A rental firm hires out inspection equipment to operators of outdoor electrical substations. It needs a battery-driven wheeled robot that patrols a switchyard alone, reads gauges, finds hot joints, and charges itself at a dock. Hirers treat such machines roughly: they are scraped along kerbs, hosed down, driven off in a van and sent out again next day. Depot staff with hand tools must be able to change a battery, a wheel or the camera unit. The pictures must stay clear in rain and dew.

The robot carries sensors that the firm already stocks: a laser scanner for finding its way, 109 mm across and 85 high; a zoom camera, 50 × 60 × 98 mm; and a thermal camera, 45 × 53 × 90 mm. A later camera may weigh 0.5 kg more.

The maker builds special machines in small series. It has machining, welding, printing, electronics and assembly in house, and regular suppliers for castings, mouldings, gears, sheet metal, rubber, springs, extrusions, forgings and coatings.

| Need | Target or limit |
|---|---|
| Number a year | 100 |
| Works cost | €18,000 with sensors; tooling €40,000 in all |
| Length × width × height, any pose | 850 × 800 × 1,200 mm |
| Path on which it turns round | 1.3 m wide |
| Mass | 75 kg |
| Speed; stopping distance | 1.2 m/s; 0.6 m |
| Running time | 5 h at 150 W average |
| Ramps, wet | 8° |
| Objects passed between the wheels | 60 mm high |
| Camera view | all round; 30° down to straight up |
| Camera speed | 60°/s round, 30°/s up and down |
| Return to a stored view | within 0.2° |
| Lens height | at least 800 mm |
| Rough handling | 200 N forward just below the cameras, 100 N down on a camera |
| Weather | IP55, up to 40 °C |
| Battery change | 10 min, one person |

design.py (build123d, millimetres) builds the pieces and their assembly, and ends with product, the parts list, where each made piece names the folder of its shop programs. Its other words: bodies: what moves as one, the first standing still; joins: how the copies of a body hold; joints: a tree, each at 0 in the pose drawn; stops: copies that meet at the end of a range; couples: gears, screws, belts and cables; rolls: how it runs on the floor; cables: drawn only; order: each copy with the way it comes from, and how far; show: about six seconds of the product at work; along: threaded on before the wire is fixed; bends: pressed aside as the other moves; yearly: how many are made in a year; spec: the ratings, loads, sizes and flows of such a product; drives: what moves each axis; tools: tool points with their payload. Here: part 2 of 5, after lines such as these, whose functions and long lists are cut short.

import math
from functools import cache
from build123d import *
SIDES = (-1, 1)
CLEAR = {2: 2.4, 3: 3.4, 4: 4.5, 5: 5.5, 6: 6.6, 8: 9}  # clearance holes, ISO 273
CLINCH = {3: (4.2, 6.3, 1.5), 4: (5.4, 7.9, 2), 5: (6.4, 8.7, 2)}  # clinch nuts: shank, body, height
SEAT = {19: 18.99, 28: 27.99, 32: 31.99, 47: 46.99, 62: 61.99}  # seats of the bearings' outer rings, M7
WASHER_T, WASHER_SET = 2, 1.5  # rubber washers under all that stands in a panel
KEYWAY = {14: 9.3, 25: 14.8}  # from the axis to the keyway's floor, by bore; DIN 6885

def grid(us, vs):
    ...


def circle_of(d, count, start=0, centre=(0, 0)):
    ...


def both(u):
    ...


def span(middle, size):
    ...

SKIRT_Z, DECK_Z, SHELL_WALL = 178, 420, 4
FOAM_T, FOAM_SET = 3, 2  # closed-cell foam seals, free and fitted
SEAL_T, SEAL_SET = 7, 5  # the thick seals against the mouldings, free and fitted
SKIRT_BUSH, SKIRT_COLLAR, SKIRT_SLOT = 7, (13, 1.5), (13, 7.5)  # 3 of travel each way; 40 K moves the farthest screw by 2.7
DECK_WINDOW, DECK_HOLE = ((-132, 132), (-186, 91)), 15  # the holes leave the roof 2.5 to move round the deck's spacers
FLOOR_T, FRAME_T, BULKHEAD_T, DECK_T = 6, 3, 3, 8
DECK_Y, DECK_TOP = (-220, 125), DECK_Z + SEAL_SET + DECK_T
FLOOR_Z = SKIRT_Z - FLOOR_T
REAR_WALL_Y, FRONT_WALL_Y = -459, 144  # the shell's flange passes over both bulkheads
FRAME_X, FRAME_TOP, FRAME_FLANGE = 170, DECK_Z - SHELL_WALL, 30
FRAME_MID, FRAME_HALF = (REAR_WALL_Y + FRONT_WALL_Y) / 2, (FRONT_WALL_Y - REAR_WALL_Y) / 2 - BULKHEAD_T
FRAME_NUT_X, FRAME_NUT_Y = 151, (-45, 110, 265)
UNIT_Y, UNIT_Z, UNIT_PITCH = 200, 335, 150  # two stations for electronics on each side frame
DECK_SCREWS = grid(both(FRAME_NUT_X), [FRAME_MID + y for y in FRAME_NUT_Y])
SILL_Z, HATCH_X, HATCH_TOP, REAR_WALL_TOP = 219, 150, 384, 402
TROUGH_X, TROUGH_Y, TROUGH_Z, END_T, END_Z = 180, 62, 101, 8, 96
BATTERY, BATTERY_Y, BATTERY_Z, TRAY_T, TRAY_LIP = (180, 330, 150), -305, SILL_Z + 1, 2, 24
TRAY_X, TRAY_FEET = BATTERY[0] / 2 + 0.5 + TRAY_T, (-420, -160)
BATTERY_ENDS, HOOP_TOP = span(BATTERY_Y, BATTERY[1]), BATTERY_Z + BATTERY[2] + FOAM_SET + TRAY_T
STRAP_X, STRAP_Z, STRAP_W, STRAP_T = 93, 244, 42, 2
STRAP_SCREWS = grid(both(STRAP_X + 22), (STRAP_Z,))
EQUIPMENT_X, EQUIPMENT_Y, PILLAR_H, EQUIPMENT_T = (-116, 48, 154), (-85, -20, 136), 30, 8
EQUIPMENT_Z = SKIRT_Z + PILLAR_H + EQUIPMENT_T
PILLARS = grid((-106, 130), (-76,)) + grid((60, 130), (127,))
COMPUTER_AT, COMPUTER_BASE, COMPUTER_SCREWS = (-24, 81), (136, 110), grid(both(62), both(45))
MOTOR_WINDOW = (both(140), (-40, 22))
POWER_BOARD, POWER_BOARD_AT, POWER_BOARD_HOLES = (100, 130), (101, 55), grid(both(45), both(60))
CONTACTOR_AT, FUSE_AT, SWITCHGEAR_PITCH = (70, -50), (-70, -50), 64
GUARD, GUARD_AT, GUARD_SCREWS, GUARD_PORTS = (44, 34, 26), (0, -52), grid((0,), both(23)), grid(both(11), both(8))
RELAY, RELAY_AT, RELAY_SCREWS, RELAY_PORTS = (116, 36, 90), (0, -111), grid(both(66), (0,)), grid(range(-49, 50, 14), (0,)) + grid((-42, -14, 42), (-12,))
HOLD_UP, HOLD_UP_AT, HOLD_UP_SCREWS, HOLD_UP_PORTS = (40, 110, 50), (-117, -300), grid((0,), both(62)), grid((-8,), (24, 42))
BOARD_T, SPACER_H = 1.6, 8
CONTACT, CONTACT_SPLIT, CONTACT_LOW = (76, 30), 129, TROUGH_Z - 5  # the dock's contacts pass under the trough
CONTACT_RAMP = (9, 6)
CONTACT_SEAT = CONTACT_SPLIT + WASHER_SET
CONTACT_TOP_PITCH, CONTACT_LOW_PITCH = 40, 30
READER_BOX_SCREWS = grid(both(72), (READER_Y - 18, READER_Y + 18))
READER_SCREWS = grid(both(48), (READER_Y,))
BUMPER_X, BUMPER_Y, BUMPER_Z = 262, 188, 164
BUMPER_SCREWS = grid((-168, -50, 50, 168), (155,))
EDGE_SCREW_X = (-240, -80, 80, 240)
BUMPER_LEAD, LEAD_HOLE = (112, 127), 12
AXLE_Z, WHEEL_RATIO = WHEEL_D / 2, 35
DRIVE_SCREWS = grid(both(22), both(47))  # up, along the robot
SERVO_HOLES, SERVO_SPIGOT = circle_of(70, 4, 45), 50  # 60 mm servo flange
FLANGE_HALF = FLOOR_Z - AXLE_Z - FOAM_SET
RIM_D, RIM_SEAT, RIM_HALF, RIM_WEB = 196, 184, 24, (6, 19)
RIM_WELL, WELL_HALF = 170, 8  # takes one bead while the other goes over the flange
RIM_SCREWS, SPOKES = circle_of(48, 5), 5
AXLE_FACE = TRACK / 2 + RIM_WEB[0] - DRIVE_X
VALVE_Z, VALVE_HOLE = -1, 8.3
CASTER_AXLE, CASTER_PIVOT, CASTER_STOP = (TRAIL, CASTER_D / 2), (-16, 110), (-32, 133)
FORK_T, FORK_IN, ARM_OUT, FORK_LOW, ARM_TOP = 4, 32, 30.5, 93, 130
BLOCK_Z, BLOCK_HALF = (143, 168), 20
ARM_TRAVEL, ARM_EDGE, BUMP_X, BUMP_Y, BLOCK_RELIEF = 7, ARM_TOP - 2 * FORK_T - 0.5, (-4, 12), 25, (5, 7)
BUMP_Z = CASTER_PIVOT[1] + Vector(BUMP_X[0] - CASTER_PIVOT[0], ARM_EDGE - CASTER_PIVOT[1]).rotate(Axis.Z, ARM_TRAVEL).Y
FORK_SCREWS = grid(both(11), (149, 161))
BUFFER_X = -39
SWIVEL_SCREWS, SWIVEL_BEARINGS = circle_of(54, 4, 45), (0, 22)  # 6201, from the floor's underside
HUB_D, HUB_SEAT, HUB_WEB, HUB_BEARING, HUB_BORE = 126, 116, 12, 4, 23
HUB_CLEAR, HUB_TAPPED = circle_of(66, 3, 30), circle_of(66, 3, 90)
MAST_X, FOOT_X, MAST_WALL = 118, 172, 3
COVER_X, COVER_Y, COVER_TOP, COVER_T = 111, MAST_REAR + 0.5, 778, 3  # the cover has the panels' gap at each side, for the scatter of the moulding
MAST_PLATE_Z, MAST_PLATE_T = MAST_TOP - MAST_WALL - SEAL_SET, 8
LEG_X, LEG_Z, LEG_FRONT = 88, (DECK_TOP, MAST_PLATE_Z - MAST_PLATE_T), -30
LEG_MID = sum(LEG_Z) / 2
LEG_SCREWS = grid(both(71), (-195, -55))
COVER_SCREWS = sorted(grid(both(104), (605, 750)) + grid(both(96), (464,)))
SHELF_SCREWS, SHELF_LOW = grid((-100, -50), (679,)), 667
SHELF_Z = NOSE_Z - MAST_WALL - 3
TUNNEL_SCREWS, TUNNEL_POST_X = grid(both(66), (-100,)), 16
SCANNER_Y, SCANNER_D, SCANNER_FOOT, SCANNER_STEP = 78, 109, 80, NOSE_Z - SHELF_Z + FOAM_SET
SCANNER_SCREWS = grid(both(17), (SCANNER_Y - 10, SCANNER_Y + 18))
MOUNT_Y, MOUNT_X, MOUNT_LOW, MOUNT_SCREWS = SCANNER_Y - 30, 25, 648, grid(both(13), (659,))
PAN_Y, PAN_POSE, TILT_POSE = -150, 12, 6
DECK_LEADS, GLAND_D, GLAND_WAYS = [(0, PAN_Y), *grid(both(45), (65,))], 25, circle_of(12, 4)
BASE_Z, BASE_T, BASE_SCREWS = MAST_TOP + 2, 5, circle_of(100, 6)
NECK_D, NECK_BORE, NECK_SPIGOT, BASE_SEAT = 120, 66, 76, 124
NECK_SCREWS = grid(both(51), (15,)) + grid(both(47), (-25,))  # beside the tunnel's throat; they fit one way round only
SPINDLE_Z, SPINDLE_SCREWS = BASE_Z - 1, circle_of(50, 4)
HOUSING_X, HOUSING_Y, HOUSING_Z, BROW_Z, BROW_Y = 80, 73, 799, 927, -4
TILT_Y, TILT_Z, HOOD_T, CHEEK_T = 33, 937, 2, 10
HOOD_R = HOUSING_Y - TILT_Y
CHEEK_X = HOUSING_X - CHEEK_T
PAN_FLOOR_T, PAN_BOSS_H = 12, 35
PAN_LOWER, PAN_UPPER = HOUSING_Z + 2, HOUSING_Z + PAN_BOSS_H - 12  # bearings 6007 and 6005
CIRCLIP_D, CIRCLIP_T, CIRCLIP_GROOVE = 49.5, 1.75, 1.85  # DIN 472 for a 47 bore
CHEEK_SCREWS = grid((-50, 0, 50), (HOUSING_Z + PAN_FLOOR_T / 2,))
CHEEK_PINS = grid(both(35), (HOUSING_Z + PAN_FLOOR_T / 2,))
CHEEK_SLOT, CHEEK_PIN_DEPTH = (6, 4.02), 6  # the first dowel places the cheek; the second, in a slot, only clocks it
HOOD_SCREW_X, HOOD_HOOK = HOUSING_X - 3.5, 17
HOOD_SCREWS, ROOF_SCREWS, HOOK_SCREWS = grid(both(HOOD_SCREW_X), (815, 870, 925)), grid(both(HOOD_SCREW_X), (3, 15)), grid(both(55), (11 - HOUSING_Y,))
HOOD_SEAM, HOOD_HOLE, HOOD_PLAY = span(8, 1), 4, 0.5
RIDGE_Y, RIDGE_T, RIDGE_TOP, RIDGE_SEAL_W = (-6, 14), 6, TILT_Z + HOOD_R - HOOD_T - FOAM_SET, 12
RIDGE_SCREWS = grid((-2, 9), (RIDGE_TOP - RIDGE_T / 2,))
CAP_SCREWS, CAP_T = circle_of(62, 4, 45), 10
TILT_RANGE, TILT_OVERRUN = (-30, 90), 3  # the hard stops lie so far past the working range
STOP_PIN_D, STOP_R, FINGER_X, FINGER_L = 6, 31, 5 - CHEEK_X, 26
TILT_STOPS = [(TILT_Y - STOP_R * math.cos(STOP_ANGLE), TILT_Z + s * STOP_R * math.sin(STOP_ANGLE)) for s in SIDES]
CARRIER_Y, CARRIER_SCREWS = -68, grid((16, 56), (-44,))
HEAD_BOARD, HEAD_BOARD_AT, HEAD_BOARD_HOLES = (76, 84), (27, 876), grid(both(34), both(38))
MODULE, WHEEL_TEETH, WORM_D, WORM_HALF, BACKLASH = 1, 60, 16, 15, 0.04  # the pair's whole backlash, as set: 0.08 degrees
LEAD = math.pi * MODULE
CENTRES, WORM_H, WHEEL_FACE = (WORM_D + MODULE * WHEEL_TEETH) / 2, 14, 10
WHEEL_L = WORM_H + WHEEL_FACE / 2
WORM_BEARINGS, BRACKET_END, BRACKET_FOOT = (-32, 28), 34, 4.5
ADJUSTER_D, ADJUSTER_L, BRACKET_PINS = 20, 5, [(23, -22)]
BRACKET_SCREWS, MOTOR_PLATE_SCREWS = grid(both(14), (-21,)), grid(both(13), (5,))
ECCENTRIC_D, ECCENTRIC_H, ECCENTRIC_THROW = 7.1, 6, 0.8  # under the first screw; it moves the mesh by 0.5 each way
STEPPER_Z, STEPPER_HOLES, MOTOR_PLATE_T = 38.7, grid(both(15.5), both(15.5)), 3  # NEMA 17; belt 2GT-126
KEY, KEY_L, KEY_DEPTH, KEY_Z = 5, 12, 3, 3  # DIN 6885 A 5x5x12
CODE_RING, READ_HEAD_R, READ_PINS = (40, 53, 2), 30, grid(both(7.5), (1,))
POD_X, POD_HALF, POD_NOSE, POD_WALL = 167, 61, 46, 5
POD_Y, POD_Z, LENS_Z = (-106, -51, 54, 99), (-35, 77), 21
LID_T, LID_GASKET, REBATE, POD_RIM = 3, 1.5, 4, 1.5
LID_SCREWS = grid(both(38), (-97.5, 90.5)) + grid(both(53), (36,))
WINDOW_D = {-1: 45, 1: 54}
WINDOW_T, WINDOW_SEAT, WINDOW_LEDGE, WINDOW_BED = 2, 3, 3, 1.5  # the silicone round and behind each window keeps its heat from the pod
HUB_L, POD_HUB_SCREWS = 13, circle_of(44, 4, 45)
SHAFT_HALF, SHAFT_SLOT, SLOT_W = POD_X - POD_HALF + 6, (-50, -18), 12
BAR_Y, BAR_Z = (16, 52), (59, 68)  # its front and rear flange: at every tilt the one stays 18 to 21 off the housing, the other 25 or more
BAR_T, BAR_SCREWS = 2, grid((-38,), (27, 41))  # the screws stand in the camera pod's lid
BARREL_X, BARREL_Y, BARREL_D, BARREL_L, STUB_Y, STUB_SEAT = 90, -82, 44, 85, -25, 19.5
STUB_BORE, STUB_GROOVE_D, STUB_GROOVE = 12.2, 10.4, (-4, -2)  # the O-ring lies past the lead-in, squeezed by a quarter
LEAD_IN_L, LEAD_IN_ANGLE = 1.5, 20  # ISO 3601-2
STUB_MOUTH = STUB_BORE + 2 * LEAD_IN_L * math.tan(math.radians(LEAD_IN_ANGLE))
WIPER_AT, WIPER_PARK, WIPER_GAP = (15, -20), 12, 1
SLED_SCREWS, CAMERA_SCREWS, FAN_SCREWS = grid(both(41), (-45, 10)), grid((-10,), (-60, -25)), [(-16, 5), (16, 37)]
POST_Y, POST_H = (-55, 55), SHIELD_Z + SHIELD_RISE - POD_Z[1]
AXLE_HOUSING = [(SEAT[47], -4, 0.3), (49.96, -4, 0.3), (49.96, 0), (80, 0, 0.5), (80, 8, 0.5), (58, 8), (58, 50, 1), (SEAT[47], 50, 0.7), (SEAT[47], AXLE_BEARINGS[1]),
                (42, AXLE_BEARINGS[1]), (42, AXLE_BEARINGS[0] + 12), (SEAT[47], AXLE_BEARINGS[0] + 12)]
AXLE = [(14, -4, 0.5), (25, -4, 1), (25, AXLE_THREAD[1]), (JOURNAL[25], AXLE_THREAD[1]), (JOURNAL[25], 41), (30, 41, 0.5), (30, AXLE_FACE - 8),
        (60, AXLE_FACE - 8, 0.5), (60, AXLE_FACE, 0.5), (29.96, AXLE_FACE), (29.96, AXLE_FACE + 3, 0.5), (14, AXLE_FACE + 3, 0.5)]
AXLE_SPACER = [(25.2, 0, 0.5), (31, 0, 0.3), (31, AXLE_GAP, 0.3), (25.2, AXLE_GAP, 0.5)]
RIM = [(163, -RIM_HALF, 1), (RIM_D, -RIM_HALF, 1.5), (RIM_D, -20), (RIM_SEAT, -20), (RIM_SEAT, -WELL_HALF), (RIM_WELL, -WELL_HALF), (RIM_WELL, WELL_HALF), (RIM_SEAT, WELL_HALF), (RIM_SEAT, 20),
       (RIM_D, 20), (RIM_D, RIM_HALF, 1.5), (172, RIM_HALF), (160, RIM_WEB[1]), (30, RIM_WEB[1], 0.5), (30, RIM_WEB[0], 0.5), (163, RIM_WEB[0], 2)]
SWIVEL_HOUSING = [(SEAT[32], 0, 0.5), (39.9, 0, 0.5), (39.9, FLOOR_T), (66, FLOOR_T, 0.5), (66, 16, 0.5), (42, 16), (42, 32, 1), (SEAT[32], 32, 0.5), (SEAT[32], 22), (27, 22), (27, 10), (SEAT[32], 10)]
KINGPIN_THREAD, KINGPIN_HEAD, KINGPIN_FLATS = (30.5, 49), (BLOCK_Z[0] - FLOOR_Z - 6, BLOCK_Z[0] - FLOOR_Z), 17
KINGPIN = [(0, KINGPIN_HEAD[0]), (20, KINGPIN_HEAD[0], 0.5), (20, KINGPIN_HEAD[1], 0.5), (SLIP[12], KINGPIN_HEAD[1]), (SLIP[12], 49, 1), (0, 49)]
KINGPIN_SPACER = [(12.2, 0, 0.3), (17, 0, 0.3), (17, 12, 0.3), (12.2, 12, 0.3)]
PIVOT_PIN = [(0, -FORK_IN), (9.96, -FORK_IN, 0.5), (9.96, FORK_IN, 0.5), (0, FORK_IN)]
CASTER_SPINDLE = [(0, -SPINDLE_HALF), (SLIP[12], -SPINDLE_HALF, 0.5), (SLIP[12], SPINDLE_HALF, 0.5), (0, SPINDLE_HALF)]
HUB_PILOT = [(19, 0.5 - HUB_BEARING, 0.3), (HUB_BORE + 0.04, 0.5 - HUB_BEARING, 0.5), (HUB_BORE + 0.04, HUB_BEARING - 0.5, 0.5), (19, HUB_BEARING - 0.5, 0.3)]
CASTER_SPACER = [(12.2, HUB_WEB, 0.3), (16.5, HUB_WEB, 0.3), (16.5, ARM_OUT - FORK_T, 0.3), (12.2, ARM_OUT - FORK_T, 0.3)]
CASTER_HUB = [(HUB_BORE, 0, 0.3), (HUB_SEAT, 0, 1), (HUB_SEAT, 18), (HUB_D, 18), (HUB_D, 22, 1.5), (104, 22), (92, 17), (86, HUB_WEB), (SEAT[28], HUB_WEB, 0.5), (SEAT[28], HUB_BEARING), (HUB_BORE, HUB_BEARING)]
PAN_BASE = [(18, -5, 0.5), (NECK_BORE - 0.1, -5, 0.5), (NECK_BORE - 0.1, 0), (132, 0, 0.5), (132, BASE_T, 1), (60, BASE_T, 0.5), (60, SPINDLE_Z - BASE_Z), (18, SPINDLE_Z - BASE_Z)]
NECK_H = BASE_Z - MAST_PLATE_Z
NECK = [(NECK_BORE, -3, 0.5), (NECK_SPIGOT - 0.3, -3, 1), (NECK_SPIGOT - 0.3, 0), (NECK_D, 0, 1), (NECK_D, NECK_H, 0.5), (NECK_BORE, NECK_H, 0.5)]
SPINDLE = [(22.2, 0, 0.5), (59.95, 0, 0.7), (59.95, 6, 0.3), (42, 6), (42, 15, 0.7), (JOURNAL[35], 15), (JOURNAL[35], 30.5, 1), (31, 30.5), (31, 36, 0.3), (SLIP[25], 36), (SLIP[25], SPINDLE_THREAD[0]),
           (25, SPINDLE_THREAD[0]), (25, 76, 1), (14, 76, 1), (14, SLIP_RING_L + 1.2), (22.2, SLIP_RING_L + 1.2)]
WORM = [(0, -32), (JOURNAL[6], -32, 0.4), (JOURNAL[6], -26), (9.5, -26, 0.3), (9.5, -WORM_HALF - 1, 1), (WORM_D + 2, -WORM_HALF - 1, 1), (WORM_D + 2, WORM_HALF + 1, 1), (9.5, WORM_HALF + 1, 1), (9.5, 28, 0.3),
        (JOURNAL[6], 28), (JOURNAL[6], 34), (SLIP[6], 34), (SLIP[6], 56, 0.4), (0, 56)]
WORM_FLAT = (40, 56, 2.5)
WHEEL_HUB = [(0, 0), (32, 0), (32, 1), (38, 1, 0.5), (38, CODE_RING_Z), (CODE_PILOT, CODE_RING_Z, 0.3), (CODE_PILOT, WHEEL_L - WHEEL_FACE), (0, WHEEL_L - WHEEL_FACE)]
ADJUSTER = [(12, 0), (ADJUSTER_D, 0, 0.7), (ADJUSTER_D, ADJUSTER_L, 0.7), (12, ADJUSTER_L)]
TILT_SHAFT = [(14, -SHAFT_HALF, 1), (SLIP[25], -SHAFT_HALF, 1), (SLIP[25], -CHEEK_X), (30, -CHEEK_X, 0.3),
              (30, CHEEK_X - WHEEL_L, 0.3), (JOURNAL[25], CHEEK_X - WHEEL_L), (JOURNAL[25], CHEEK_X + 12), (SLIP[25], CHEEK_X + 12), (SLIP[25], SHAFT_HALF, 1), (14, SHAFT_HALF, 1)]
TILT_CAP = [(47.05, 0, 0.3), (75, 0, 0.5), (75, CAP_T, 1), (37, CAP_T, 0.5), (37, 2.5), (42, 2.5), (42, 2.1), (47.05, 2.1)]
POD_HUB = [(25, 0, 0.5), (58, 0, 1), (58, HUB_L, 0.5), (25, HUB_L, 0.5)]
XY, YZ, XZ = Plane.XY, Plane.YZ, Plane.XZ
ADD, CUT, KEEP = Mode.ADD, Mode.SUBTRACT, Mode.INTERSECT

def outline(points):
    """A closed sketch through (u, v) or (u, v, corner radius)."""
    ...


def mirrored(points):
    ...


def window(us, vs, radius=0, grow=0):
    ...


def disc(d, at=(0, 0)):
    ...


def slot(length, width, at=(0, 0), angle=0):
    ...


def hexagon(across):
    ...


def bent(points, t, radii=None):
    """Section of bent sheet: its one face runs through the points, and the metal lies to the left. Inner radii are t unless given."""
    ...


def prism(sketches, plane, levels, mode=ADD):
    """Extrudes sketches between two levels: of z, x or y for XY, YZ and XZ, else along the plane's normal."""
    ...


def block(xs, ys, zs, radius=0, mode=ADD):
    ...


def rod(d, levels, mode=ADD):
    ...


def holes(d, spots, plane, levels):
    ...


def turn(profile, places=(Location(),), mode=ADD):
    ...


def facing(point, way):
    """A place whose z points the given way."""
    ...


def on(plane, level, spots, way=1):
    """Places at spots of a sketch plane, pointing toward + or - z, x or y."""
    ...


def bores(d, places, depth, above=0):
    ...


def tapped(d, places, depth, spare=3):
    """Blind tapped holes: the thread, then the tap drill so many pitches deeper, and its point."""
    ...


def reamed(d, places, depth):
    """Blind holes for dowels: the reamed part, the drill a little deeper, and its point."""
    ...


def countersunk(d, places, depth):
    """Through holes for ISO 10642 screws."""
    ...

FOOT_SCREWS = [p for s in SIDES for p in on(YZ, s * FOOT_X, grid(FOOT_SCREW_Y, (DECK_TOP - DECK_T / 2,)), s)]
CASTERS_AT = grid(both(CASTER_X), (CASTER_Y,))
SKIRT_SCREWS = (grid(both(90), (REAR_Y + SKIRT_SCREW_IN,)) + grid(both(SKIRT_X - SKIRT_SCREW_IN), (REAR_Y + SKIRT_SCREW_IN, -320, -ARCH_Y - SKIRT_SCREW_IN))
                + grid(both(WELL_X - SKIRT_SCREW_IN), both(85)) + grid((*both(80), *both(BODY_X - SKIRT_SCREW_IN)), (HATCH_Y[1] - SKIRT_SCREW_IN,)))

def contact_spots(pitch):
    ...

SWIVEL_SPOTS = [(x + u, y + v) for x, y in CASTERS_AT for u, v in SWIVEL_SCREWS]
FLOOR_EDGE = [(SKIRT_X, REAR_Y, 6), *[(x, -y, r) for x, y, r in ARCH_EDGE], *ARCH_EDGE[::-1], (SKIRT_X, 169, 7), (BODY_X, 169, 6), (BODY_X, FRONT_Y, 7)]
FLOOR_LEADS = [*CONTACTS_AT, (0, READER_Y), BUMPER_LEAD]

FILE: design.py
def make_floor():
    """It is the computer's heat sink, left bare under its base. The slots point at the shell's middle, so that this stays centred as it grows."""
    with BuildPart() as part:
        sheet = (FLOOR_Z, SKIRT_Z)
        prism(outline(mirrored(FLOOR_EDGE)), XY, sheet)
        block(*MOTOR_WINDOW, sheet, 12, CUT)
        prism([slot(*SKIRT_SLOT, (x, y), math.degrees(math.atan2(y - FRAME_MID, x))) for x, y in SKIRT_SCREWS], XY, sheet, CUT)
        holes(40.2, CASTERS_AT, XY, sheet)
        holes(LEAD_HOLE, FLOOR_LEADS, XY, sheet)
        countersunk(5, on(XY, FLOOR_Z, SWIVEL_SPOTS, -1), FLOOR_T)
        holes(CLEAR[5], contact_spots(CONTACT_TOP_PITCH), XY, sheet)
        holes(5, BUMPER_SCREWS, XY, sheet)
        holes(4, PILLARS + READER_BOX_SCREWS + READER_SCREWS + shifted(RELAY_SCREWS, RELAY_AT) + shifted(HOLD_UP_SCREWS, HOLD_UP_AT) + shifted(COMPUTER_SCREWS, COMPUTER_AT), XY, sheet)
    return part.part


def make_trough():
    with BuildPart() as part:
        prism(bent([(-TROUGH_Y, FLOOR_Z), (-TROUGH_Y, TROUGH_Z), (TROUGH_Y, TROUGH_Z), (TROUGH_Y, FLOOR_Z)], FRAME_T, (4, 4)), YZ, both(TROUGH_X))
        rod(LEAD_HOLE, (TROUGH_Z, TROUGH_Z + FRAME_T), CUT)  # for the drain valve
    return part.part


def make_trough_end():
    """In the axle's own frame: x down, z outward from the drive plate's face."""
    top, low = AXLE_Z - FLOOR_Z, AXLE_Z - END_Z
    with BuildPart() as part:
        sheet = (-2 * END_T, -END_T)
        prism(outline([(top, -TROUGH_Y), (low, -TROUGH_Y, 7), (low, TROUGH_Y, 7), (top, TROUGH_Y), (top, 32), (31.5, 32, 4), (31.5, -32, 4), (top, -32)]), XY, sheet)
        holes(6, DRIVE_SCREWS, XY, sheet)
    return part.part


def make_side_frame():
    """The right one, about its middle; turned round, it is the left."""
    with BuildPart() as part:
        prism(bent([(FRAME_X, SKIRT_Z), (FRAME_X, FRAME_TOP), (FRAME_X - FRAME_FLANGE, FRAME_TOP)], FRAME_T, (4,)), XZ, both(FRAME_HALF))
        web = (FRAME_X - FRAME_T, FRAME_X)
        prism([window(both(95), (215, 375), 20)] + [window(span(y, 150), (215, 275), 20) for y in both(UNIT_Y)], YZ, web, CUT)
        holes(CLINCH[4][0], [(y + d, UNIT_Z) for y in both(UNIT_Y) for d in both(UNIT_PITCH / 2)], YZ, web)
        holes(CLINCH[5][0], grid((FRAME_NUT_X,), [s * y for y in FRAME_NUT_Y for s in SIDES]), XY, (FRAME_TOP - FRAME_T, FRAME_TOP))
    return part.part


def make_roof_bar():
    """Between the side frames; it backs the roof under the deck's gasket."""
    with BuildPart() as part:
        block(both(FRAME_X - FRAME_FLANGE), span(0, FRAME_FLANGE), (FRAME_TOP - FLOOR_T, FRAME_TOP))
    return part.part


def bulkhead(top, openings, sheet):
    with BuildPart() as part:
        prism(outline(mirrored([(FRAME_X, SKIRT_Z), (FRAME_X, top, 4)])), XZ, sheet)
        prism(openings, XZ, sheet, CUT)
    return part.part


def make_rear_bulkhead():
    """The battery slides out over its sill, between the two corners that take the strap; the sill bridges the tag reader's screws and lead."""
    gate, corner = TRAY_X + 5, STRAP_Z + STRAP_W / 2
    opening = outline(mirrored([(gate, SILL_Z, 4), (gate, corner, 4), (HATCH_X, corner, 14), (HATCH_X, HATCH_TOP, 14)]))
    with BuildPart() as part:
        sheet = (REAR_WALL_Y, REAR_WALL_Y + BULKHEAD_T)
        add(bulkhead(REAR_WALL_TOP, [opening, window(both(TRAY_X - 8), span(SKIRT_Z, 40), 8)], sheet))
        holes(CLINCH[5][0], STRAP_SCREWS, XZ, sheet)
    return part.part


def make_front_bulkhead():
    return bulkhead(FRAME_TOP - FRAME_T, window(both(HATCH_X), (206, 391), 14), (FRONT_WALL_Y - BULKHEAD_T, FRONT_WALL_Y))


def make_deck_plate():
    """A lid over the window in the body's roof: what gets into the mast runs off it and out."""
    with BuildPart() as part:
        sheet = (DECK_TOP - DECK_T, DECK_TOP)
        block(both(FOOT_X - MAST_WALL), DECK_Y, sheet, 10)
        holes(GLAND_D, DECK_LEADS, XY, sheet)
        holes(CLEAR[5], DECK_SCREWS, XY, sheet)
        holes(5, LEG_SCREWS, XY, sheet)
        tapped(4, [p * Pos(0, 0, -MAST_WALL) for p in FOOT_SCREWS], 11)
    return part.part


def make_deck_gasket():
    with BuildPart() as part:
        sheet = (DECK_Z, DECK_Z + SEAL_T)
        prism(window(both(FOOT_X - MAST_WALL), DECK_Y, 10, -3), XY, sheet)
        prism(window(*DECK_WINDOW, 8), XY, sheet, CUT)
        holes(9.7, DECK_SCREWS, XY, sheet)
    return part.part


def make_battery_tray():
    """A slide, level with the rear hatch's sill and open toward it."""
    low, top, rear, front = BATTERY_Z - TRAY_T, BATTERY_Z + TRAY_LIP, REAR_WALL_Y + BULKHEAD_T, BATTERY_ENDS[1] + TRAY_T
    with BuildPart() as part:
        prism(bent([(-TRAY_X, top), (-TRAY_X, low), (TRAY_X, low), (TRAY_X, top)], TRAY_T), XZ, (rear, front - 2 * TRAY_T - 1))
        prism(bent([(rear, low), (front, low), (front, top)], TRAY_T), YZ, both(TRAY_X - 2 * TRAY_T - 1))
        block(both(TRAY_X - 30), (TRAY_FEET[0] + 20, TRAY_FEET[1] - 20), (low, BATTERY_Z), 12, CUT)
    return part.part


def make_tray_foot():
    with BuildPart() as part:
        prism(window(both(TRAY_X - 8), (SKIRT_Z, BATTERY_Z - TRAY_T)), XZ, span(0, FRAME_T))
    return part.part


def make_battery_hoop():
    """Holds the battery down; the battery slides under its pad."""
    out, low = TRAY_X + TRAY_T, BATTERY_Z + 8
    with BuildPart() as part:
        prism(bent(mirrored([(out, low), (out, HOOP_TOP)]), TRAY_T), XZ, span(BATTERY_Y, STRAP_W))
    return part.part


def make_battery_strap():
    """Across the hatch: it presses the battery against the tray's front lip."""
    foot, seat, crown = STRAP_SCREWS[1][0] + 9, REAR_WALL_Y, BATTERY_ENDS[0] - FOAM_SET
    with BuildPart() as part:
        prism(bent(mirrored([(foot, seat), (STRAP_X, seat), (STRAP_X, crown)]), STRAP_T), XY, span(STRAP_Z, STRAP_W))
        holes(CLEAR[5], STRAP_SCREWS, XZ, (seat - STRAP_T, seat))
    return part.part


def shifted(spots, by):
    return [(u + by[0], v + by[1]) for u, v in spots]


SWITCHGEAR_SCREWS = [(x + d, y) for x, y in (CONTACTOR_AT, FUSE_AT) for d in both(SWITCHGEAR_PITCH / 2)] + shifted(GUARD_SCREWS, GUARD_AT)


def make_equipment_plate():
    """Carries the switchgear behind the computer, and the power board beside it."""
    (left, wing, right), (rear, bar, front) = EQUIPMENT_X, EQUIPMENT_Y
    with BuildPart() as part:
        sheet = (EQUIPMENT_Z - EQUIPMENT_T, EQUIPMENT_Z)
        prism(outline([(*corner, 8) for corner in ((left, rear), (right, rear), (right, front), (wing, front), (wing, bar), (left, bar))]), XY, sheet)
        holes(CLEAR[4], PILLARS, XY, sheet)
        holes(4, SWITCHGEAR_SCREWS, XY, sheet)
        holes(3, shifted(POWER_BOARD_HOLES, POWER_BOARD_AT), XY, sheet)
    return part.part


def board(size, spots):
    with BuildPart() as part:
        block(span(0, size[0]), span(0, size[1]), (0, BOARD_T))
        holes(3.2, spots, XY, (0, BOARD_T))
    return part.part


def make_power_board():
    return board(POWER_BOARD, POWER_BOARD_HOLES)


def make_head_board():
    return board(HEAD_BOARD, HEAD_BOARD_HOLES)


def make_bumper_bar():
    with BuildPart() as part:
        prism(bent([(BUMPER_Y, 152), (BUMPER_Y, FLOOR_Z), (144, FLOOR_Z)], FRAME_T, (4,)), YZ, both(BUMPER_X - 4))
        holes(CLEAR[5], BUMPER_SCREWS, XY, (FLOOR_Z - FRAME_T, FLOOR_Z))
        holes(SKIRT_COLLAR[0] + 6, SKIRT_SCREWS[-4:], XY, (FLOOR_Z - FRAME_T, FLOOR_Z))
        holes(CLEAR[4], grid(EDGE_SCREW_X, (BUMPER_Z - 6,)), XZ, (BUMPER_Y - FRAME_T, BUMPER_Y))
        holes(CLEAR[6], [(BUMPER_LEAD[0], BUMPER_Z - 6)], XZ, (BUMPER_Y - FRAME_T, BUMPER_Y))  # for the lead's sleeve
    return part.part


def make_contact_block():
    with BuildPart() as part:
        block(span(0, CONTACT[0]), span(0, CONTACT[1]), (CONTACT_SEAT, FLOOR_Z), 2)
        tapped(5, on(XY, FLOOR_Z, grid(both(CONTACT_TOP_PITCH / 2), (0,))), 12)
        tapped(5, on(XY, CONTACT_SEAT, grid(both(CONTACT_LOW_PITCH / 2), (0,)), -1), 14)
        holes(10, [(0, 0)], XY, (CONTACT_SEAT, FLOOR_Z))
    return part.part


def make_contact_gasket():
    """Between block and shoe: it keeps the spray from the lead's plug."""
    with BuildPart() as part:
        sheet = (CONTACT_SPLIT, CONTACT_SPLIT + WASHER_T)
        block(span(0, CONTACT[0]), span(0, CONTACT[1]), sheet, 2)
        holes(CLEAR[5], grid(both(CONTACT_LOW_PITCH / 2), (0,)), XY, sheet)
        holes(10, [(0, 0)], XY, sheet)
    return part.part


def make_contact_shoe():
    """Ramped at both ends, it rides up on the dock's sprung contact."""
    half, (run, rise) = CONTACT[1] / 2, CONTACT_RAMP
    with BuildPart() as part:
        prism(outline(mirrored([(half - run, CONTACT_LOW), (half, CONTACT_LOW + rise), (half, CONTACT_SPLIT)])), YZ, span(0, CONTACT[0]))
        holes(CLEAR[5], grid(both(CONTACT_LOW_PITCH / 2), (0,)), XY, (CONTACT_LOW, CONTACT_SPLIT))
        turn([(0, 0), (4, 0), (4, -10), (0, -11.2)], on(XY, CONTACT_SPLIT, [(0, 0)]), CUT)  # socket for the lead's 4 mm plug
    return part.part


def make_mast_leg():
    """The right one, about its middle height; turned over, it is the left."""
    half, back = LEG_Z[1] - LEG_MID, COVER_Y + COVER_T
    web = (LEG_X - FRAME_T, LEG_X)
    with BuildPart() as part:
        prism(bent([(58, -half), (LEG_X, -half), (LEG_X, half), (58, half)], FRAME_T, (4, 4)), XZ, (back + 10, LEG_FRONT))
        prism(bent([(web[0], back + 20), (web[0], back), (113, back)], FRAME_T, (4,)), XY, both(half - 10))
        prism(window((-180, -60), both(68), 20), YZ, web, CUT)
        holes(CLEAR[5], [(y, s * (z - LEG_MID)) for y, z in SHELF_SCREWS for s in SIDES], YZ, web)
        holes(CLINCH[4][0], [(x, s * (z - LEG_MID)) for x, z in COVER_SCREWS if x > 0 for s in SIDES], XZ, (back, back + FRAME_T))
        holes(CLINCH[5][0], [p for p in LEG_SCREWS if p[0] > 0], XY, both(half))
    return part.part


def make_mast_top():
    with BuildPart() as part:
        sheet = (LEG_Z[1], MAST_PLATE_Z)
        block(both(LEG_X + 4), (-219, LEG_FRONT), sheet, 10)
        holes(NECK_SPIGOT, [(0, PAN_Y)], XY, sheet)
        holes(CLEAR[6], shifted(NECK_SCREWS, (0, PAN_Y)), XY, sheet)
        countersunk(5, on(XY, MAST_PLATE_Z, LEG_SCREWS), MAST_PLATE_T)
    return part.part


def make_scanner_shelf():
    half = LEG_X - FRAME_T
    with BuildPart() as part:
        prism(bent([(half, SHELF_LOW), (half, SHELF_Z), (-half, SHELF_Z), (-half, SHELF_LOW)], FRAME_T, (4, 4)), XZ, (-118, MOUNT_Y - 8))
        prism(bent([(MOUNT_Y, MOUNT_LOW), (MOUNT_Y, SHELF_Z), (0, SHELF_Z)], FRAME_T, (4,)), YZ, both(MOUNT_X + 10))
        holes(CLINCH[5][0], SHELF_SCREWS, YZ, both(half))
        holes(CLINCH[4][0], TUNNEL_SCREWS, XY, (SHELF_Z - FRAME_T, SHELF_Z))
        prism([slot(10, CLEAR[5], spot, 90) for spot in MOUNT_SCREWS], XZ, (MOUNT_Y - FRAME_T, MOUNT_Y), CUT)  # the scanner is set down on its gasket, wherever the moulding ends
    return part.part


def make_scanner_mount():
    """Screwed under the scanner on the bench, it drops through the nose and is fixed from the mast's back."""
    with BuildPart() as part:
        sheet = (SHELF_Z - FRAME_T, SHELF_Z)
        prism(bent([(SCANNER_Y + 27, SHELF_Z), (MOUNT_Y, SHELF_Z), (MOUNT_Y, MOUNT_LOW)], FRAME_T, (4,)), YZ, both(MOUNT_X))
        holes(CLEAR[4], SCANNER_SCREWS, XY, sheet)
        holes(20, [(0, SCANNER_Y)], XY, sheet)
        holes(CLINCH[5][0], MOUNT_SCREWS, XZ, (MOUNT_Y, MOUNT_Y + FRAME_T))
    return part.part


# ---------------------------------------------------------------- drive wheels


def plain_turned(profile):
    with BuildPart() as part:
        turn(profile)
    return part.part


def keyway(bore, levels):
    block((bore / 2 - 2, KEYWAY[bore]), span(0, KEY), levels, mode=CUT)


def make_drive_plate():
    with BuildPart() as part:
        block(both(FLANGE_HALF), both(60), (-END_T, 0), 6)
        rod(SERVO_SPIGOT, (-END_T, 0), CUT)
        holes(CLEAR[5], SERVO_HOLES, XY, (-END_T, 0))
        holes(CLEAR[6], DRIVE_SCREWS, XY, (-END_T, 0))
    return part.part


def make_axle_housing():
    with BuildPart() as part:
        turn(AXLE_HOUSING)
        block(both(FLANGE_HALF), both(FLANGE_HALF), both(60), mode=KEEP)
        holes(CLEAR[5], SERVO_HOLES, XY, (0, 8))
    return part.part


def make_axle():
    with BuildPart() as part:
        turn(AXLE)
        keyway(14, (-4, AXLE_FACE + 3))
        holes(6, RIM_SCREWS, XY, (AXLE_FACE - 8, AXLE_FACE))
    return part.part


def make_axle_spacer():
    return plain_turned(AXLE_SPACER)


VALVE = facing((-RIM_WELL / 2, 0, VALVE_Z), (-1, 0, 0))


def make_rim():
    with BuildPart() as part:
        turn(RIM)
        with BuildSketch() as openings:
            Circle(78)
            Circle(35, mode=CUT)
            with PolarLocations(50, SPOKES):
                Trapezoid(28, 100, 86, rotation=-90, mode=CUT)
            fillet(openings.vertices(), 6)
        extrude(amount=RIM_HALF, mode=CUT)
        holes(CLEAR[6], RIM_SCREWS, XY, RIM_WEB)
        holes(11, RIM_SCREWS, XY, (RIM_WEB[1] - 5, RIM_WEB[1]))
        bores(VALVE_HOLE, [VALVE], 5, 1)
    return part.part


# ---------------------------------------------------------------- casters


def make_swivel_housing():
    with BuildPart() as part:
        turn(SWIVEL_HOUSING)
        holes(5, SWIVEL_SCREWS, XY, (FLOOR_T, 16))
    return part.part


def make_kingpin():
    with BuildPart() as part:
        turn(KINGPIN)
        block(both(KINGPIN_FLATS / 2), both(12), both(60), mode=KEEP)
    return part.part


def make_kingpin_spacer():
    return plain_turned(KINGPIN_SPACER)


def make_swivel_block():
    """Its two lugs are the arm's bump stop; its rear edge is cut back from the tyre."""
    with BuildPart() as part:
        block(both(BLOCK_HALF), both(FORK_IN), BLOCK_Z)
        for s in SIDES:
            block(BUMP_X, (s * BUMP_Y, s * FORK_IN), (BUMP_Z, BLOCK_Z[0]))
        block((BLOCK_HALF - BLOCK_RELIEF[0], BLOCK_HALF), both(FORK_IN), (BLOCK_Z[0], BLOCK_Z[0] + BLOCK_RELIEF[1]), mode=CUT)
        rod(12, BLOCK_Z, CUT)
        tapped(5, [p for s in SIDES for p in on(XZ, s * FORK_IN, FORK_SCREWS, s)], 10)
    return part.part


def make_caster_fork():
    out, top = FORK_IN + FORK_T, BLOCK_Z[1]
    side = [(-56, FORK_LOW), (-24, FORK_LOW), (-24, FORK_LOW + 9.5), (-2, FORK_LOW + 9.5, 6), (BLOCK_HALF, 124, 8), (BLOCK_HALF, top, 3), (-BLOCK_HALF, top, 3), (-BLOCK_HALF, 144, 3), (-39, 141, 6), (-56, 118, 6)]
    with BuildPart() as part:
        prism(bent([(-out, top), (-out, FORK_LOW), (out, FORK_LOW), (out, top)], FORK_T), YZ, both(60))
        prism(outline(side), XZ, both(out), KEEP)
        holes(CLEAR[5], FORK_SCREWS, XZ, both(out))
        holes(CLEAR[6], [CASTER_PIVOT], XZ, both(out))
        holes(6, [CASTER_STOP], XZ, both(out))
        holes(CLEAR[6], [(BUFFER_X, 0)], XY, (FORK_LOW, FORK_LOW + FORK_T))
    return part.part

def make_caster_arm():
    heel = (28, ARM_EDGE - (28 - BUMP_X[0]) * math.tan(math.radians(ARM_TRAVEL)), 20)  # this edge lies flat on the bump stop
    side = [(-51, ARM_TOP), (-51, 112, 4), (-28, 104, 10), (-20, 96, 10), (8, 96, 20), (64, 56, 13), (82, 80, 13), heel, (BUMP_X[0], ARM_EDGE), (-27, ARM_EDGE), (-27, ARM_TOP)]
    with BuildPart() as part:
        prism(bent([(ARM_OUT, 50), (ARM_OUT, ARM_TOP), (-ARM_OUT, ARM_TOP), (-ARM_OUT, 50)], FORK_T), YZ, (-60, 90))
        prism(outline(side), XZ, both(ARM_OUT), KEEP)
        holes(12, [CASTER_PIVOT], XZ, both(ARM_OUT))
        holes(8.2, [CASTER_AXLE], XZ, both(ARM_OUT))
    return part.part


def tapped_both_ends(profile, d, depth):
    with BuildPart() as part:
        turn(profile)
        tapped(d, on(XY, profile[0][1], [(0, 0)], -1) + on(XY, profile[-1][1], [(0, 0)]), depth)
    return part.part


def make_pivot_pin():
    return tapped_both_ends(PIVOT_PIN, 6, 12)


def make_caster_spindle():
    return tapped_both_ends(CASTER_SPINDLE, 8, 14)


def make_caster_spacer():
    return plain_turned(CASTER_SPACER)


def make_hub_pilot():  # it centres the two half hubs on each other
    return plain_turned(HUB_PILOT)


def make_caster_hub():
    """Half a hub: two, back to back, clamp the tyre."""
    with BuildPart() as part:
        turn(CASTER_HUB)
        prism([slot(20, 11, spot, 90 + 60 * k) for k, spot in enumerate(circle_of(66, 6))], XY, (0, HUB_WEB), CUT)
        prism(disc(44) - disc(38), XY, (HUB_WEB - 2, HUB_WEB), CUT)
        holes(CLEAR[4], HUB_CLEAR, XY, (0, HUB_WEB))
        holes(8, HUB_CLEAR, XY, (HUB_WEB - 4, HUB_WEB))
        holes(4, HUB_TAPPED, XY, (0, HUB_WEB))
    return part.part


# ---------------------------------------------------------------- pan and tilt

PAN_UNIT = Pos(-CENTRES, 0, HOUSING_Z + PAN_BOSS_H + WORM_H) * Rot(0, 0, -90)
TILT_UNIT = Plane((CHEEK_X - WORM_H, TILT_Y, TILT_Z - CENTRES), x_dir=(0, -1, 0), z_dir=(-1, 0, 0)).location
WHEEL_SEAT = Pos(0, CENTRES, -WORM_H)  # in the worm unit's frame
READ_SEAT = WHEEL_SEAT * Pos(0, READ_HEAD_R, 0)
BRACKET_SEATS, PIN_SEATS = on(XY, -WORM_H, BRACKET_SCREWS), on(XY, -WORM_H, BRACKET_PINS)
READ_PIN_SEATS = [READ_SEAT * p for p in on(XY, 0, READ_PINS)]


def make_neck():
    """The head is built and tested on it, and screwed to the mast from below; the spindle's screws are reached through its bore."""
    with BuildPart() as part:
        turn(NECK)
        holes(5, BASE_SCREWS, XY, (0, NECK_H))
        holes(6, NECK_SCREWS, XY, (0, NECK_H))
    return part.part


def make_pan_base():
    with BuildPart() as part:
        turn(PAN_BASE)
        holes(CLEAR[5], BASE_SCREWS, XY, (0, BASE_T))
        countersunk(4, on(XY, PAN_BASE[0][1], SPINDLE_SCREWS, -1), 4)
    return part.part


def key_seats(levels):
    prism([slot(KEY_L, KEY, (0, z), 90) for z in levels], YZ, (12.5 - KEY_DEPTH, 16), CUT)


SPINDLE_KEY_Z = HOUSING_Z + PAN_BOSS_H - SPINDLE_Z + KEY_Z + KEY_L / 2


def make_pan_spindle():
    with BuildPart() as part:
        turn(SPINDLE)
        holes(4, SPINDLE_SCREWS, XY, (0, 6))
        key_seats([SPINDLE_KEY_Z])
    return part.part


def make_pan_floor():
    deep, top = HOUSING_Y - HOOD_T - FOAM_SET, HOUSING_Z + PAN_BOSS_H
    with BuildPart() as part:
        block(both(CHEEK_X), both(deep), (HOUSING_Z, HOUSING_Z + PAN_FLOOR_T))
        rod(74, (HOUSING_Z - 6, HOUSING_Z))
        with BuildSketch(XY.offset(HOUSING_Z)) as seat:
            Circle(37)
            with Locations((-CHEEK_X, 0)):
                Rectangle(CHEEK_X, 56, align=(Align.MIN, Align.CENTER))
            fillet([v for v in seat.vertices() if -CHEEK_X + 1 < v.X < 0 and abs(v.Y) > 1], 9)
        extrude(amount=PAN_BOSS_H)
        turn([(0, HOUSING_Z - 6), (63, HOUSING_Z - 6), (SEAT[62], HOUSING_Z - 5.5), (SEAT[62], PAN_LOWER + 14), (56, PAN_LOWER + 14), (56, PAN_LOWER + 15), (SEAT[47], PAN_LOWER + 15),
              (SEAT[47], top - 0.5), (48, top), (0, top)], mode=CUT)
        rod(CIRCLIP_D, (PAN_UPPER - CIRCLIP_GROOVE, PAN_UPPER), CUT)
        tapped(5, [PAN_UNIT * p for p in BRACKET_SEATS], 10)
        tapped(3, [PAN_UNIT * READ_SEAT], 7)
        tapped(4, [p for s in SIDES for p in on(YZ, s * CHEEK_X, CHEEK_SCREWS, s)], 9)
        tapped(4, on(XY, HOUSING_Z + PAN_FLOOR_T, CARRIER_SCREWS), 7)
        tapped(3, on(XY, HOUSING_Z, HOOK_SCREWS, -1), 7)
        reamed(3, [PAN_UNIT * p for p in PIN_SEATS + READ_PIN_SEATS], 6)
        reamed(4, [p for s in SIDES for p in on(YZ, s * CHEEK_X, CHEEK_PINS, s)], 7)
    return part.part


HOOD_LINE = [(HOUSING_Y, HOUSING_Z), (HOUSING_Y, TILT_Z + HOOD_R), (BROW_Y - 4, TILT_Z + HOOD_R), (-HOUSING_Y, BROW_Z), (-HOUSING_Y, HOUSING_Z)]
HOOD_RADII = (HOOD_R - HOOD_T, HOOD_T, HOOD_T)


def hood_inside(inset):
    """The side view of the room under the hood."""
    radii = [max(r - inset, HOOD_T) for r in HOOD_RADII]
    wall = bent(HOOD_LINE, HOOD_T + inset, radii)
    return (outline([(*p, r and r + HOOD_T + inset) for p, r in zip(HOOD_LINE, (0, *radii, 0))]) - wall).face()


def cheek_rim():
    """Hood and cover are screwed down on its flats; brow and arc stand back, for the scatter of the bends."""
    side, top, brow = HOUSING_Y - HOOD_T, TILT_Z + HOOD_R - HOOD_T, Vector(HOOD_LINE[2]) - Vector(HOOD_LINE[3])
    slope = brow.Y / brow.X
    eaves = BROW_Z + HOOD_T * slope - (HOOD_T + HOOD_PLAY) * math.hypot(1, slope)
    return outline([(side, HOUSING_Z), (side, top, HOOD_RADII[0] + 2 * HOOD_PLAY), ((top - eaves) / slope - side, top, HOOD_T), (-side, eaves, HOOD_T), (-side, HOUSING_Z)])


def make_pan_hood():
    """The housing's front: it is hooked under the floor and swung shut onto its seal, with the pods in place."""
    low, top = HOUSING_Z - HOOD_T, TILT_Z + HOOD_R
    with BuildPart() as part:
        prism(bent([(HOOD_SEAM[0], top), *HOOD_LINE[2:4], (-HOUSING_Y, low), (HOOD_HOOK - HOUSING_Y, low)], HOOD_T), YZ, both(HOUSING_X))
        holes(HOOD_HOLE, ROOF_SCREWS[::2], XY, (TILT_Z, top))
        holes(HOOD_HOLE, HOOK_SCREWS, XY, (low, HOUSING_Z))
    return part.part


def make_pan_cover():
    """The housing's back: it lifts off rearward, under the crossbar."""
    top = TILT_Z + HOOD_R
    with BuildPart() as part:
        prism(bent([*HOOD_LINE[:2], (HOOD_SEAM[1], top)], HOOD_T, HOOD_RADII), YZ, both(HOUSING_X))
        holes(HOOD_HOLE, HOOD_SCREWS, XZ, (HOUSING_Y - HOOD_T, HOUSING_Y))
        holes(HOOD_HOLE, ROOF_SCREWS[1::2], XY, (TILT_Z, top))
    return part.part


def make_ridge_bar():
    """Ties the cheeks' tops, and backs the seal under the seam of hood and cover."""
    with BuildPart() as part:
        block(both(CHEEK_X), RIDGE_Y, (RIDGE_TOP - RIDGE_T, RIDGE_TOP))
        tapped(3, [p for s in SIDES for p in on(YZ, s * CHEEK_X, RIDGE_SCREWS, s)], 8)
    return part.part


def make_hood_seal():
    """One loop of foam strip: round the rebate of each cheek, and along both ends of the floor."""
    seat, low = HOUSING_Y - HOOD_T - FOAM_SET, HOUSING_Z + 4
    with BuildPart() as part:
        for s in SIDES:
            prism(hood_inside(FOAM_SET - FOAM_T) - hood_inside(FOAM_SET), YZ, (s * CHEEK_X, s * (CHEEK_X + FOAM_T)))
            block(both(CHEEK_X), (s * seat, s * (seat + FOAM_T)), (low, low + FOAM_T))
        split(bisect_by=XY.offset(low))
    return part.part


def dowel_slot():
    return slot(*CHEEK_SLOT, CHEEK_PINS[1])


def cheek(s):
    """A side wall of the pan housing, dowelled to the floor, with a tilt bearing; its rim follows the inside of the hood and is rebated for the seal."""
    sheet, axis = (s * CHEEK_X, s * HOUSING_X), (TILT_Y, TILT_Z)
    mine = lambda spots: [p for p in spots if p[0] * s > 0]
    with BuildPart() as part:
        prism(cheek_rim(), YZ, (s * (CHEEK_X + FOAM_T), s * HOUSING_X))
        chamfer(part.edges().filter_by(Axis.X).group_by(Axis.Z)[0].sort_by(Axis.Y)[0], FOAM_SET)
        prism(hood_inside(FOAM_SET), YZ, sheet)
        prism(window(both(52), (820, 862), 10), YZ, (s * CHEEK_X, s * (CHEEK_X + 6)), CUT)
        turn([(0, 0), (SEAT[47] + 1, 0), (SEAT[47], -0.5), (SEAT[47], -CHEEK_T), (0, -CHEEK_T)], on(YZ, s * CHEEK_X, [axis], -s), CUT)
        holes(4, shifted(CAP_SCREWS, axis), YZ, sheet)
        countersunk(4, on(YZ, s * HOUSING_X, CHEEK_SCREWS, s), CHEEK_T)
        countersunk(3, on(YZ, s * HOUSING_X, RIDGE_SCREWS, s), CHEEK_T)
        reamed(4, on(YZ, s * CHEEK_X, CHEEK_PINS[:1], -s), CHEEK_PIN_DEPTH)
        prism(dowel_slot(), YZ, (s * CHEEK_X, s * (CHEEK_X + CHEEK_PIN_DEPTH)), CUT)
        tapped(3, on(XZ, HOUSING_Y - HOOD_T, mine(HOOD_SCREWS)) + on(XY, TILT_Z + HOOD_R - HOOD_T, mine(ROOF_SCREWS)), 7)
        if s > 0:
            tapped(5, [TILT_UNIT * p for p in BRACKET_SEATS], 6.8, 1.6)
            reamed(3, [TILT_UNIT * p for p in PIN_SEATS + READ_PIN_SEATS], 6)
            tapped(3, [TILT_UNIT * READ_SEAT], 5.5)
        else:
            reamed(STOP_PIN_D, on(YZ, -CHEEK_X, TILT_STOPS), 6)
    return part.part


def make_plain_cheek():
    return cheek(-1)


def make_drive_cheek():
    return cheek(1)


def make_tilt_cap():
    with BuildPart() as part:
        turn(TILT_CAP)
        holes(CLEAR[4], CAP_SCREWS, XY, (0, CAP_T))
    return part.part


WHEEL_KEY_Z = CHEEK_X - KEY_Z - KEY_L / 2
HUB_KEY_Z = POD_X - POD_HALF - HUB_L / 2
FINGER = Rot(0, 0, sum(TILT_RANGE) / 2) * facing((7, 0, FINGER_X), (1, 0, 0))  # on the tilt shaft; it points ahead in the middle of the range


def cable_slot(grow=0):
    return slot(SHAFT_SLOT[1] - SHAFT_SLOT[0] + 2 * grow, SLOT_W + 2 * grow, (0, sum(SHAFT_SLOT) / 2), 90)


def make_tilt_shaft():
    with BuildPart() as part:
        turn(TILT_SHAFT)
        key_seats([-HUB_KEY_Z, WHEEL_KEY_Z, HUB_KEY_Z])
        prism(cable_slot(), YZ, (0, 16), CUT)
        bores(STOP_PIN_D, [FINGER], 2, 9)
    return part.part


def make_slot_grommet():
    with BuildPart() as part:
        prism(cable_slot(0.1), YZ, (7, 15))
        prism(cable_slot(1.5), YZ, (15, 16.5))
        prism(cable_slot(-1), YZ, (7, 16.5), CUT)
    return part.part


def eccentric_slot():
    return slot(ECCENTRIC_D + 2 * ECCENTRIC_THROW + 0.5, ECCENTRIC_D + 0.1, BRACKET_SCREWS[0])


def make_worm_bracket():
    """Each bearing goes in from its own end. It swings on one dowel: the eccentric sets the backlash and takes up wear, and both screws then clamp it."""
    far = WORM_BEARINGS[0] - ADJUSTER_L
    with BuildPart() as part:
        block((far, BRACKET_END), (-28, 17), (-WORM_H, BRACKET_FOOT - WORM_H))
        for ends in ((far, WORM_BEARINGS[0] + 6), (WORM_BEARINGS[1] - 2, BRACKET_END)):
            block(ends, both(17), both(WORM_H))
        turn([(0, far), (ADJUSTER_D, far), (ADJUSTER_D, WORM_BEARINGS[0] + 0.5), (SEAT[19], WORM_BEARINGS[0] + 0.5), (SEAT[19], BRACKET_END - 0.5), (SEAT[19] + 1, BRACKET_END), (0, BRACKET_END)],
             on(YZ, 0, [(0, 0)]), CUT)
        prism(eccentric_slot(), XY, (-WORM_H, 0), CUT)
        holes(CLEAR[5], BRACKET_SCREWS[1:], XY, (-WORM_H, 0))
        holes(3, BRACKET_PINS, XY, (-WORM_H, 0))
        holes(3, MOTOR_PLATE_SCREWS, YZ, (0, BRACKET_END))
    return part.part


def make_worm_adjuster():
    """A threaded ring with a hexagon socket: it takes the end play out of the worm's bearings."""
    with BuildPart() as part:
        turn(ADJUSTER)
        prism(hexagon(ADJUSTER[0][0]), XY, (0, ADJUSTER_L), CUT)
    return part.part


def make_motor_plate():
    with BuildPart() as part:
        sheet = (BRACKET_END, BRACKET_END + MOTOR_PLATE_T)
        prism(outline(mirrored([(18, -12, 3), (18, 10, 3), (21, 16, 3), (21, STEPPER_Z + 22, 4)])), YZ, sheet)
        holes(14, [(0, 0)], YZ, sheet)
        holes(CLEAR[3], MOTOR_PLATE_SCREWS, YZ, sheet)
        prism([slot(24.4, 22.4, (0, STEPPER_Z), 90)] + [slot(5, CLEAR[3], spot, 90) for spot in shifted(STEPPER_HOLES, (0, STEPPER_Z))], YZ, sheet, CUT)  # slots set the belt's tension
    return part.part


WORM_GAP, FLANK = LEAD / 2 + BACKLASH, math.tan(math.radians(20))  # width of the thread's groove at the pitch line; slope of its flanks


def make_worm():  # one start, right hand
    pitch_r = WORM_D / 2
    with BuildPart() as part:
        turn(WORM)
        groove = outline([(pitch_r + rise, way * (WORM_GAP / 2 + rise * FLANK)) for rise, way in ((-1.25, -1), (1.3, -1), (1.3, 1), (-1.25, 1))])
        coil = Solid.sweep(XZ.location * groove, Helix(LEAD, LEAD, pitch_r, mode=Mode.PRIVATE).edge(), is_frenet=True)
        for k in range(-6, 6):
            add(Pos(0, 0, k * LEAD) * coil, mode=CUT, clean=False)
        block((WORM_FLAT[2], 4), both(4), WORM_FLAT[:2], mode=CUT)
    return part.part


def wheel_section(z):
    """The throated wheel's teeth, so far from its middle plane: what a hob of the worm's form leaves. A tooth lies on the x axis."""
    pitch_r, hob_r = MODULE * WHEEL_TEETH / 2, WORM_D / 2 + 1.25 * MODULE
    root = CENTRES - math.sqrt(hob_r ** 2 - z ** 2)
    tip = min(CENTRES - math.sqrt((WORM_D / 2 - MODULE) ** 2 - z ** 2), pitch_r + 1.75 * MODULE)

    def swept(way, r, a):
        """The angle from a gap's middle to which the hob cuts at radius r, while that point is a past the line of centres."""
        depth = CENTRES - r * math.cos(a)
        half = LEAD / 4 - (math.hypot(depth, z) - WORM_D / 2) * FLANK
        return way * (a - (r * math.sin(a) + LEAD * math.atan2(-z, depth) / math.tau) / pitch_r) + half / pitch_r if math.hypot(depth, z) < hob_r + 1e-6 else 0

    radii = [root + (tip - root) * k / 4 for k in range(5)]
    flanks = [[Vector(r, 0, z).rotate(Axis.Z, way * math.degrees(max(swept(way, r, k / 200) for k in range(-70, 71)))) for r in radii[::way]] for way in SIDES]
    gaps = [[[p.rotate(Axis.Z, 360 * (k + 0.5) / WHEEL_TEETH) for p in flank] for flank in flanks] for k in range(WHEEL_TEETH + 1)]
    return Wire([edge for (falling, rising), (after, _) in zip(gaps, gaps[1:])
                 for edge in (Edge.make_spline(falling), Edge.make_line(falling[-1], rising[0]), Edge.make_spline(rising), Edge.make_line(rising[-1], after[0]))])


def make_worm_wheel():
    with BuildPart() as part:
        add(Pos(0, 0, WORM_H) * Solid.make_loft([wheel_section(k * WHEEL_FACE / 4) for k in range(-2, 3)]))
        turn(WHEEL_HUB)
        turn([(0, 0), (25.6, 0), (25, 0.3), (25, WHEEL_L - 0.5), (26, WHEEL_L), (0, WHEEL_L)], mode=CUT)
        keyway(25, (0, WHEEL_L))
    return part.part


def make_board_carrier():
    low, across = HOUSING_Z + PAN_FLOOR_T, span(HEAD_BOARD_AT[0], HEAD_BOARD[0] + 4)
    with BuildPart() as part:
        prism(bent([(CARRIER_Y, 921), (CARRIER_Y, low), (-38, low)], 2), YZ, across)
        holes(CLEAR[4], CARRIER_SCREWS, XY, (low, low + 2))
        holes(CLINCH[3][0], shifted(HEAD_BOARD_HOLES, HEAD_BOARD_AT), XZ, (CARRIER_Y, CARRIER_Y + 2))
    return part.part


# ---------------------------------------------------------------- pods


def pod_outline(inset=0):
    corners = [(POD_NOSE, POD_Y[0]), (POD_HALF, POD_Y[1]), (POD_HALF, POD_Y[2]), (POD_NOSE, POD_Y[3])]
    sharp = Face(Wire.make_polygon([(x, y, 0) for x, y in mirrored(corners)]).offset_2d(-inset, Kind.INTERSECTION)) if inset else outline(mirrored(corners))
    return sharp.fillet_2d(max(4 - inset, 3.3), sharp.vertices())


@cache
def pod_room():
    """The hollow of the pods' extrusion, with six ribs for the lids' screws."""
    with BuildSketch() as room:
        add(pod_outline(POD_WALL))
        for spots, radius in ((LID_SCREWS[:4], 6.5), (LID_SCREWS[4:], 5)):
            with Locations(*spots):
                Circle(radius, mode=CUT)
        fillet([v for v in room.vertices() if abs(v.Y - LID_SCREWS[4][1]) < 6], 1.5)
    return room.face()


def pod(s):
    """The pod on that side of the housing: thermal (-1) or visible (1)."""
    front, inner = POD_Y[0], (-s * POD_HALF, -s * (POD_HALF - POD_WALL))
    with BuildPart() as part:
        prism(pod_outline(), XY, POD_Z)
        prism(pod_room(), XY, POD_Z, CUT)
        for end, way in zip(POD_Z, SIDES):
            prism(pod_outline(POD_RIM), XY, (end, end - way * REBATE), CUT)
            tapped(3, on(XY, end - way * REBATE, LID_SCREWS, way), 7)
        holes(WINDOW_D[s], [(0, LENS_Z)], XZ, (front, front + WINDOW_SEAT))
        holes(WINDOW_D[s] - 2 * WINDOW_LEDGE, [(0, LENS_Z)], XZ, (front, front + POD_WALL))
        holes(25, [(0, 0)], YZ, inner)
        holes(27.4, [(0, 0)], YZ, (inner[0], inner[0] + 2 * s))  # for the O-ring on the tilt shaft
        holes(4, POD_HUB_SCREWS, YZ, inner)
        turn([(0, 0), (STUB_MOUTH, 0), (STUB_BORE, -LEAD_IN_L), (STUB_BORE, -POD_WALL), (0, -POD_WALL)], on(YZ, s * POD_HALF, [(STUB_Y, LENS_Z)], s), CUT)
        if s > 0:
            holes(4.2, [WIPER_AT], XZ, (front, front + POD_WALL))
            holes(6.4, [WIPER_AT], XZ, (front, front + 1.9))
    return part.part


def make_thermal_pod():
    return pod(-1)


def make_camera_pod():
    return pod(1)


def pod_lid(spots, d):
    with BuildPart() as part:
        prism(pod_outline(POD_RIM + 0.3), XY, (0, LID_T))
        holes(CLEAR[3], LID_SCREWS, XY, (0, LID_T))
        holes(CLEAR[d], spots, XY, (0, LID_T))
    return part.part


def make_top_lid():
    """The camera pod's; turned over, it is the thermal pod's."""
    with BuildPart() as part:
        add(pod_lid(grid((0,), POST_Y), 4))
        holes(CLINCH[4][0], BAR_SCREWS, XY, (0, LID_T))
    return part.part


def make_bottom_lid():
    return pod_lid(SLED_SCREWS, 3)


def make_lid_gasket():
    with BuildPart() as part:
        prism(pod_outline(POD_RIM + 0.2), XY, (0, LID_GASKET))
        prism(pod_room(), XY, (0, LID_GASKET), CUT)
        holes(5.8, LID_SCREWS, XY, (0, LID_GASKET))
    return part.part


def make_pod_hub():
    with BuildPart() as part:
        turn(POD_HUB)
        keyway(25, (0, HUB_L))
        holes(CLEAR[4], POD_HUB_SCREWS, XY, (0, HUB_L))
        holes(8, POD_HUB_SCREWS, XY, (0, 6))
        holes(5, [(0, HUB_L / 2)], YZ, (14, 30))
    return part.part


def make_crossbar():
    """A channel between the pods, over the housing's round back; its two tongues are screwed down on the pods' lids."""
    top, screws = POD_Z[1] + BAR_T, [(s * (POD_X + x), y) for x, y in BAR_SCREWS for s in SIDES]
    with BuildPart() as part:
        prism(bent([(BAR_Y[1], BAR_Z[1]), (BAR_Y[1], top), (BAR_Y[0], top), (BAR_Y[0], BAR_Z[0])], BAR_T), YZ, both(POD_X - POD_HALF - 0.5))
        block(both(screws[1][0] + 7), (BAR_Y[0] + 2 * BAR_T + 0.5, BAR_Y[1] - 2 * BAR_T - 0.5), (POD_Z[1], top), 3)
        holes(CLEAR[4], screws, XY, (POD_Z[1], top))
        holes(7, grid(both(POD_X + LID_SCREWS[4][0]), (LID_SCREWS[4][1],)), XY, (POD_Z[1], top))  # over a screw of each lid
    return part.part


WIPER_MOTOR_SCREWS = [(WIPER_AT[0] + d, WIPER_AT[1]) for d in both(5.5)]
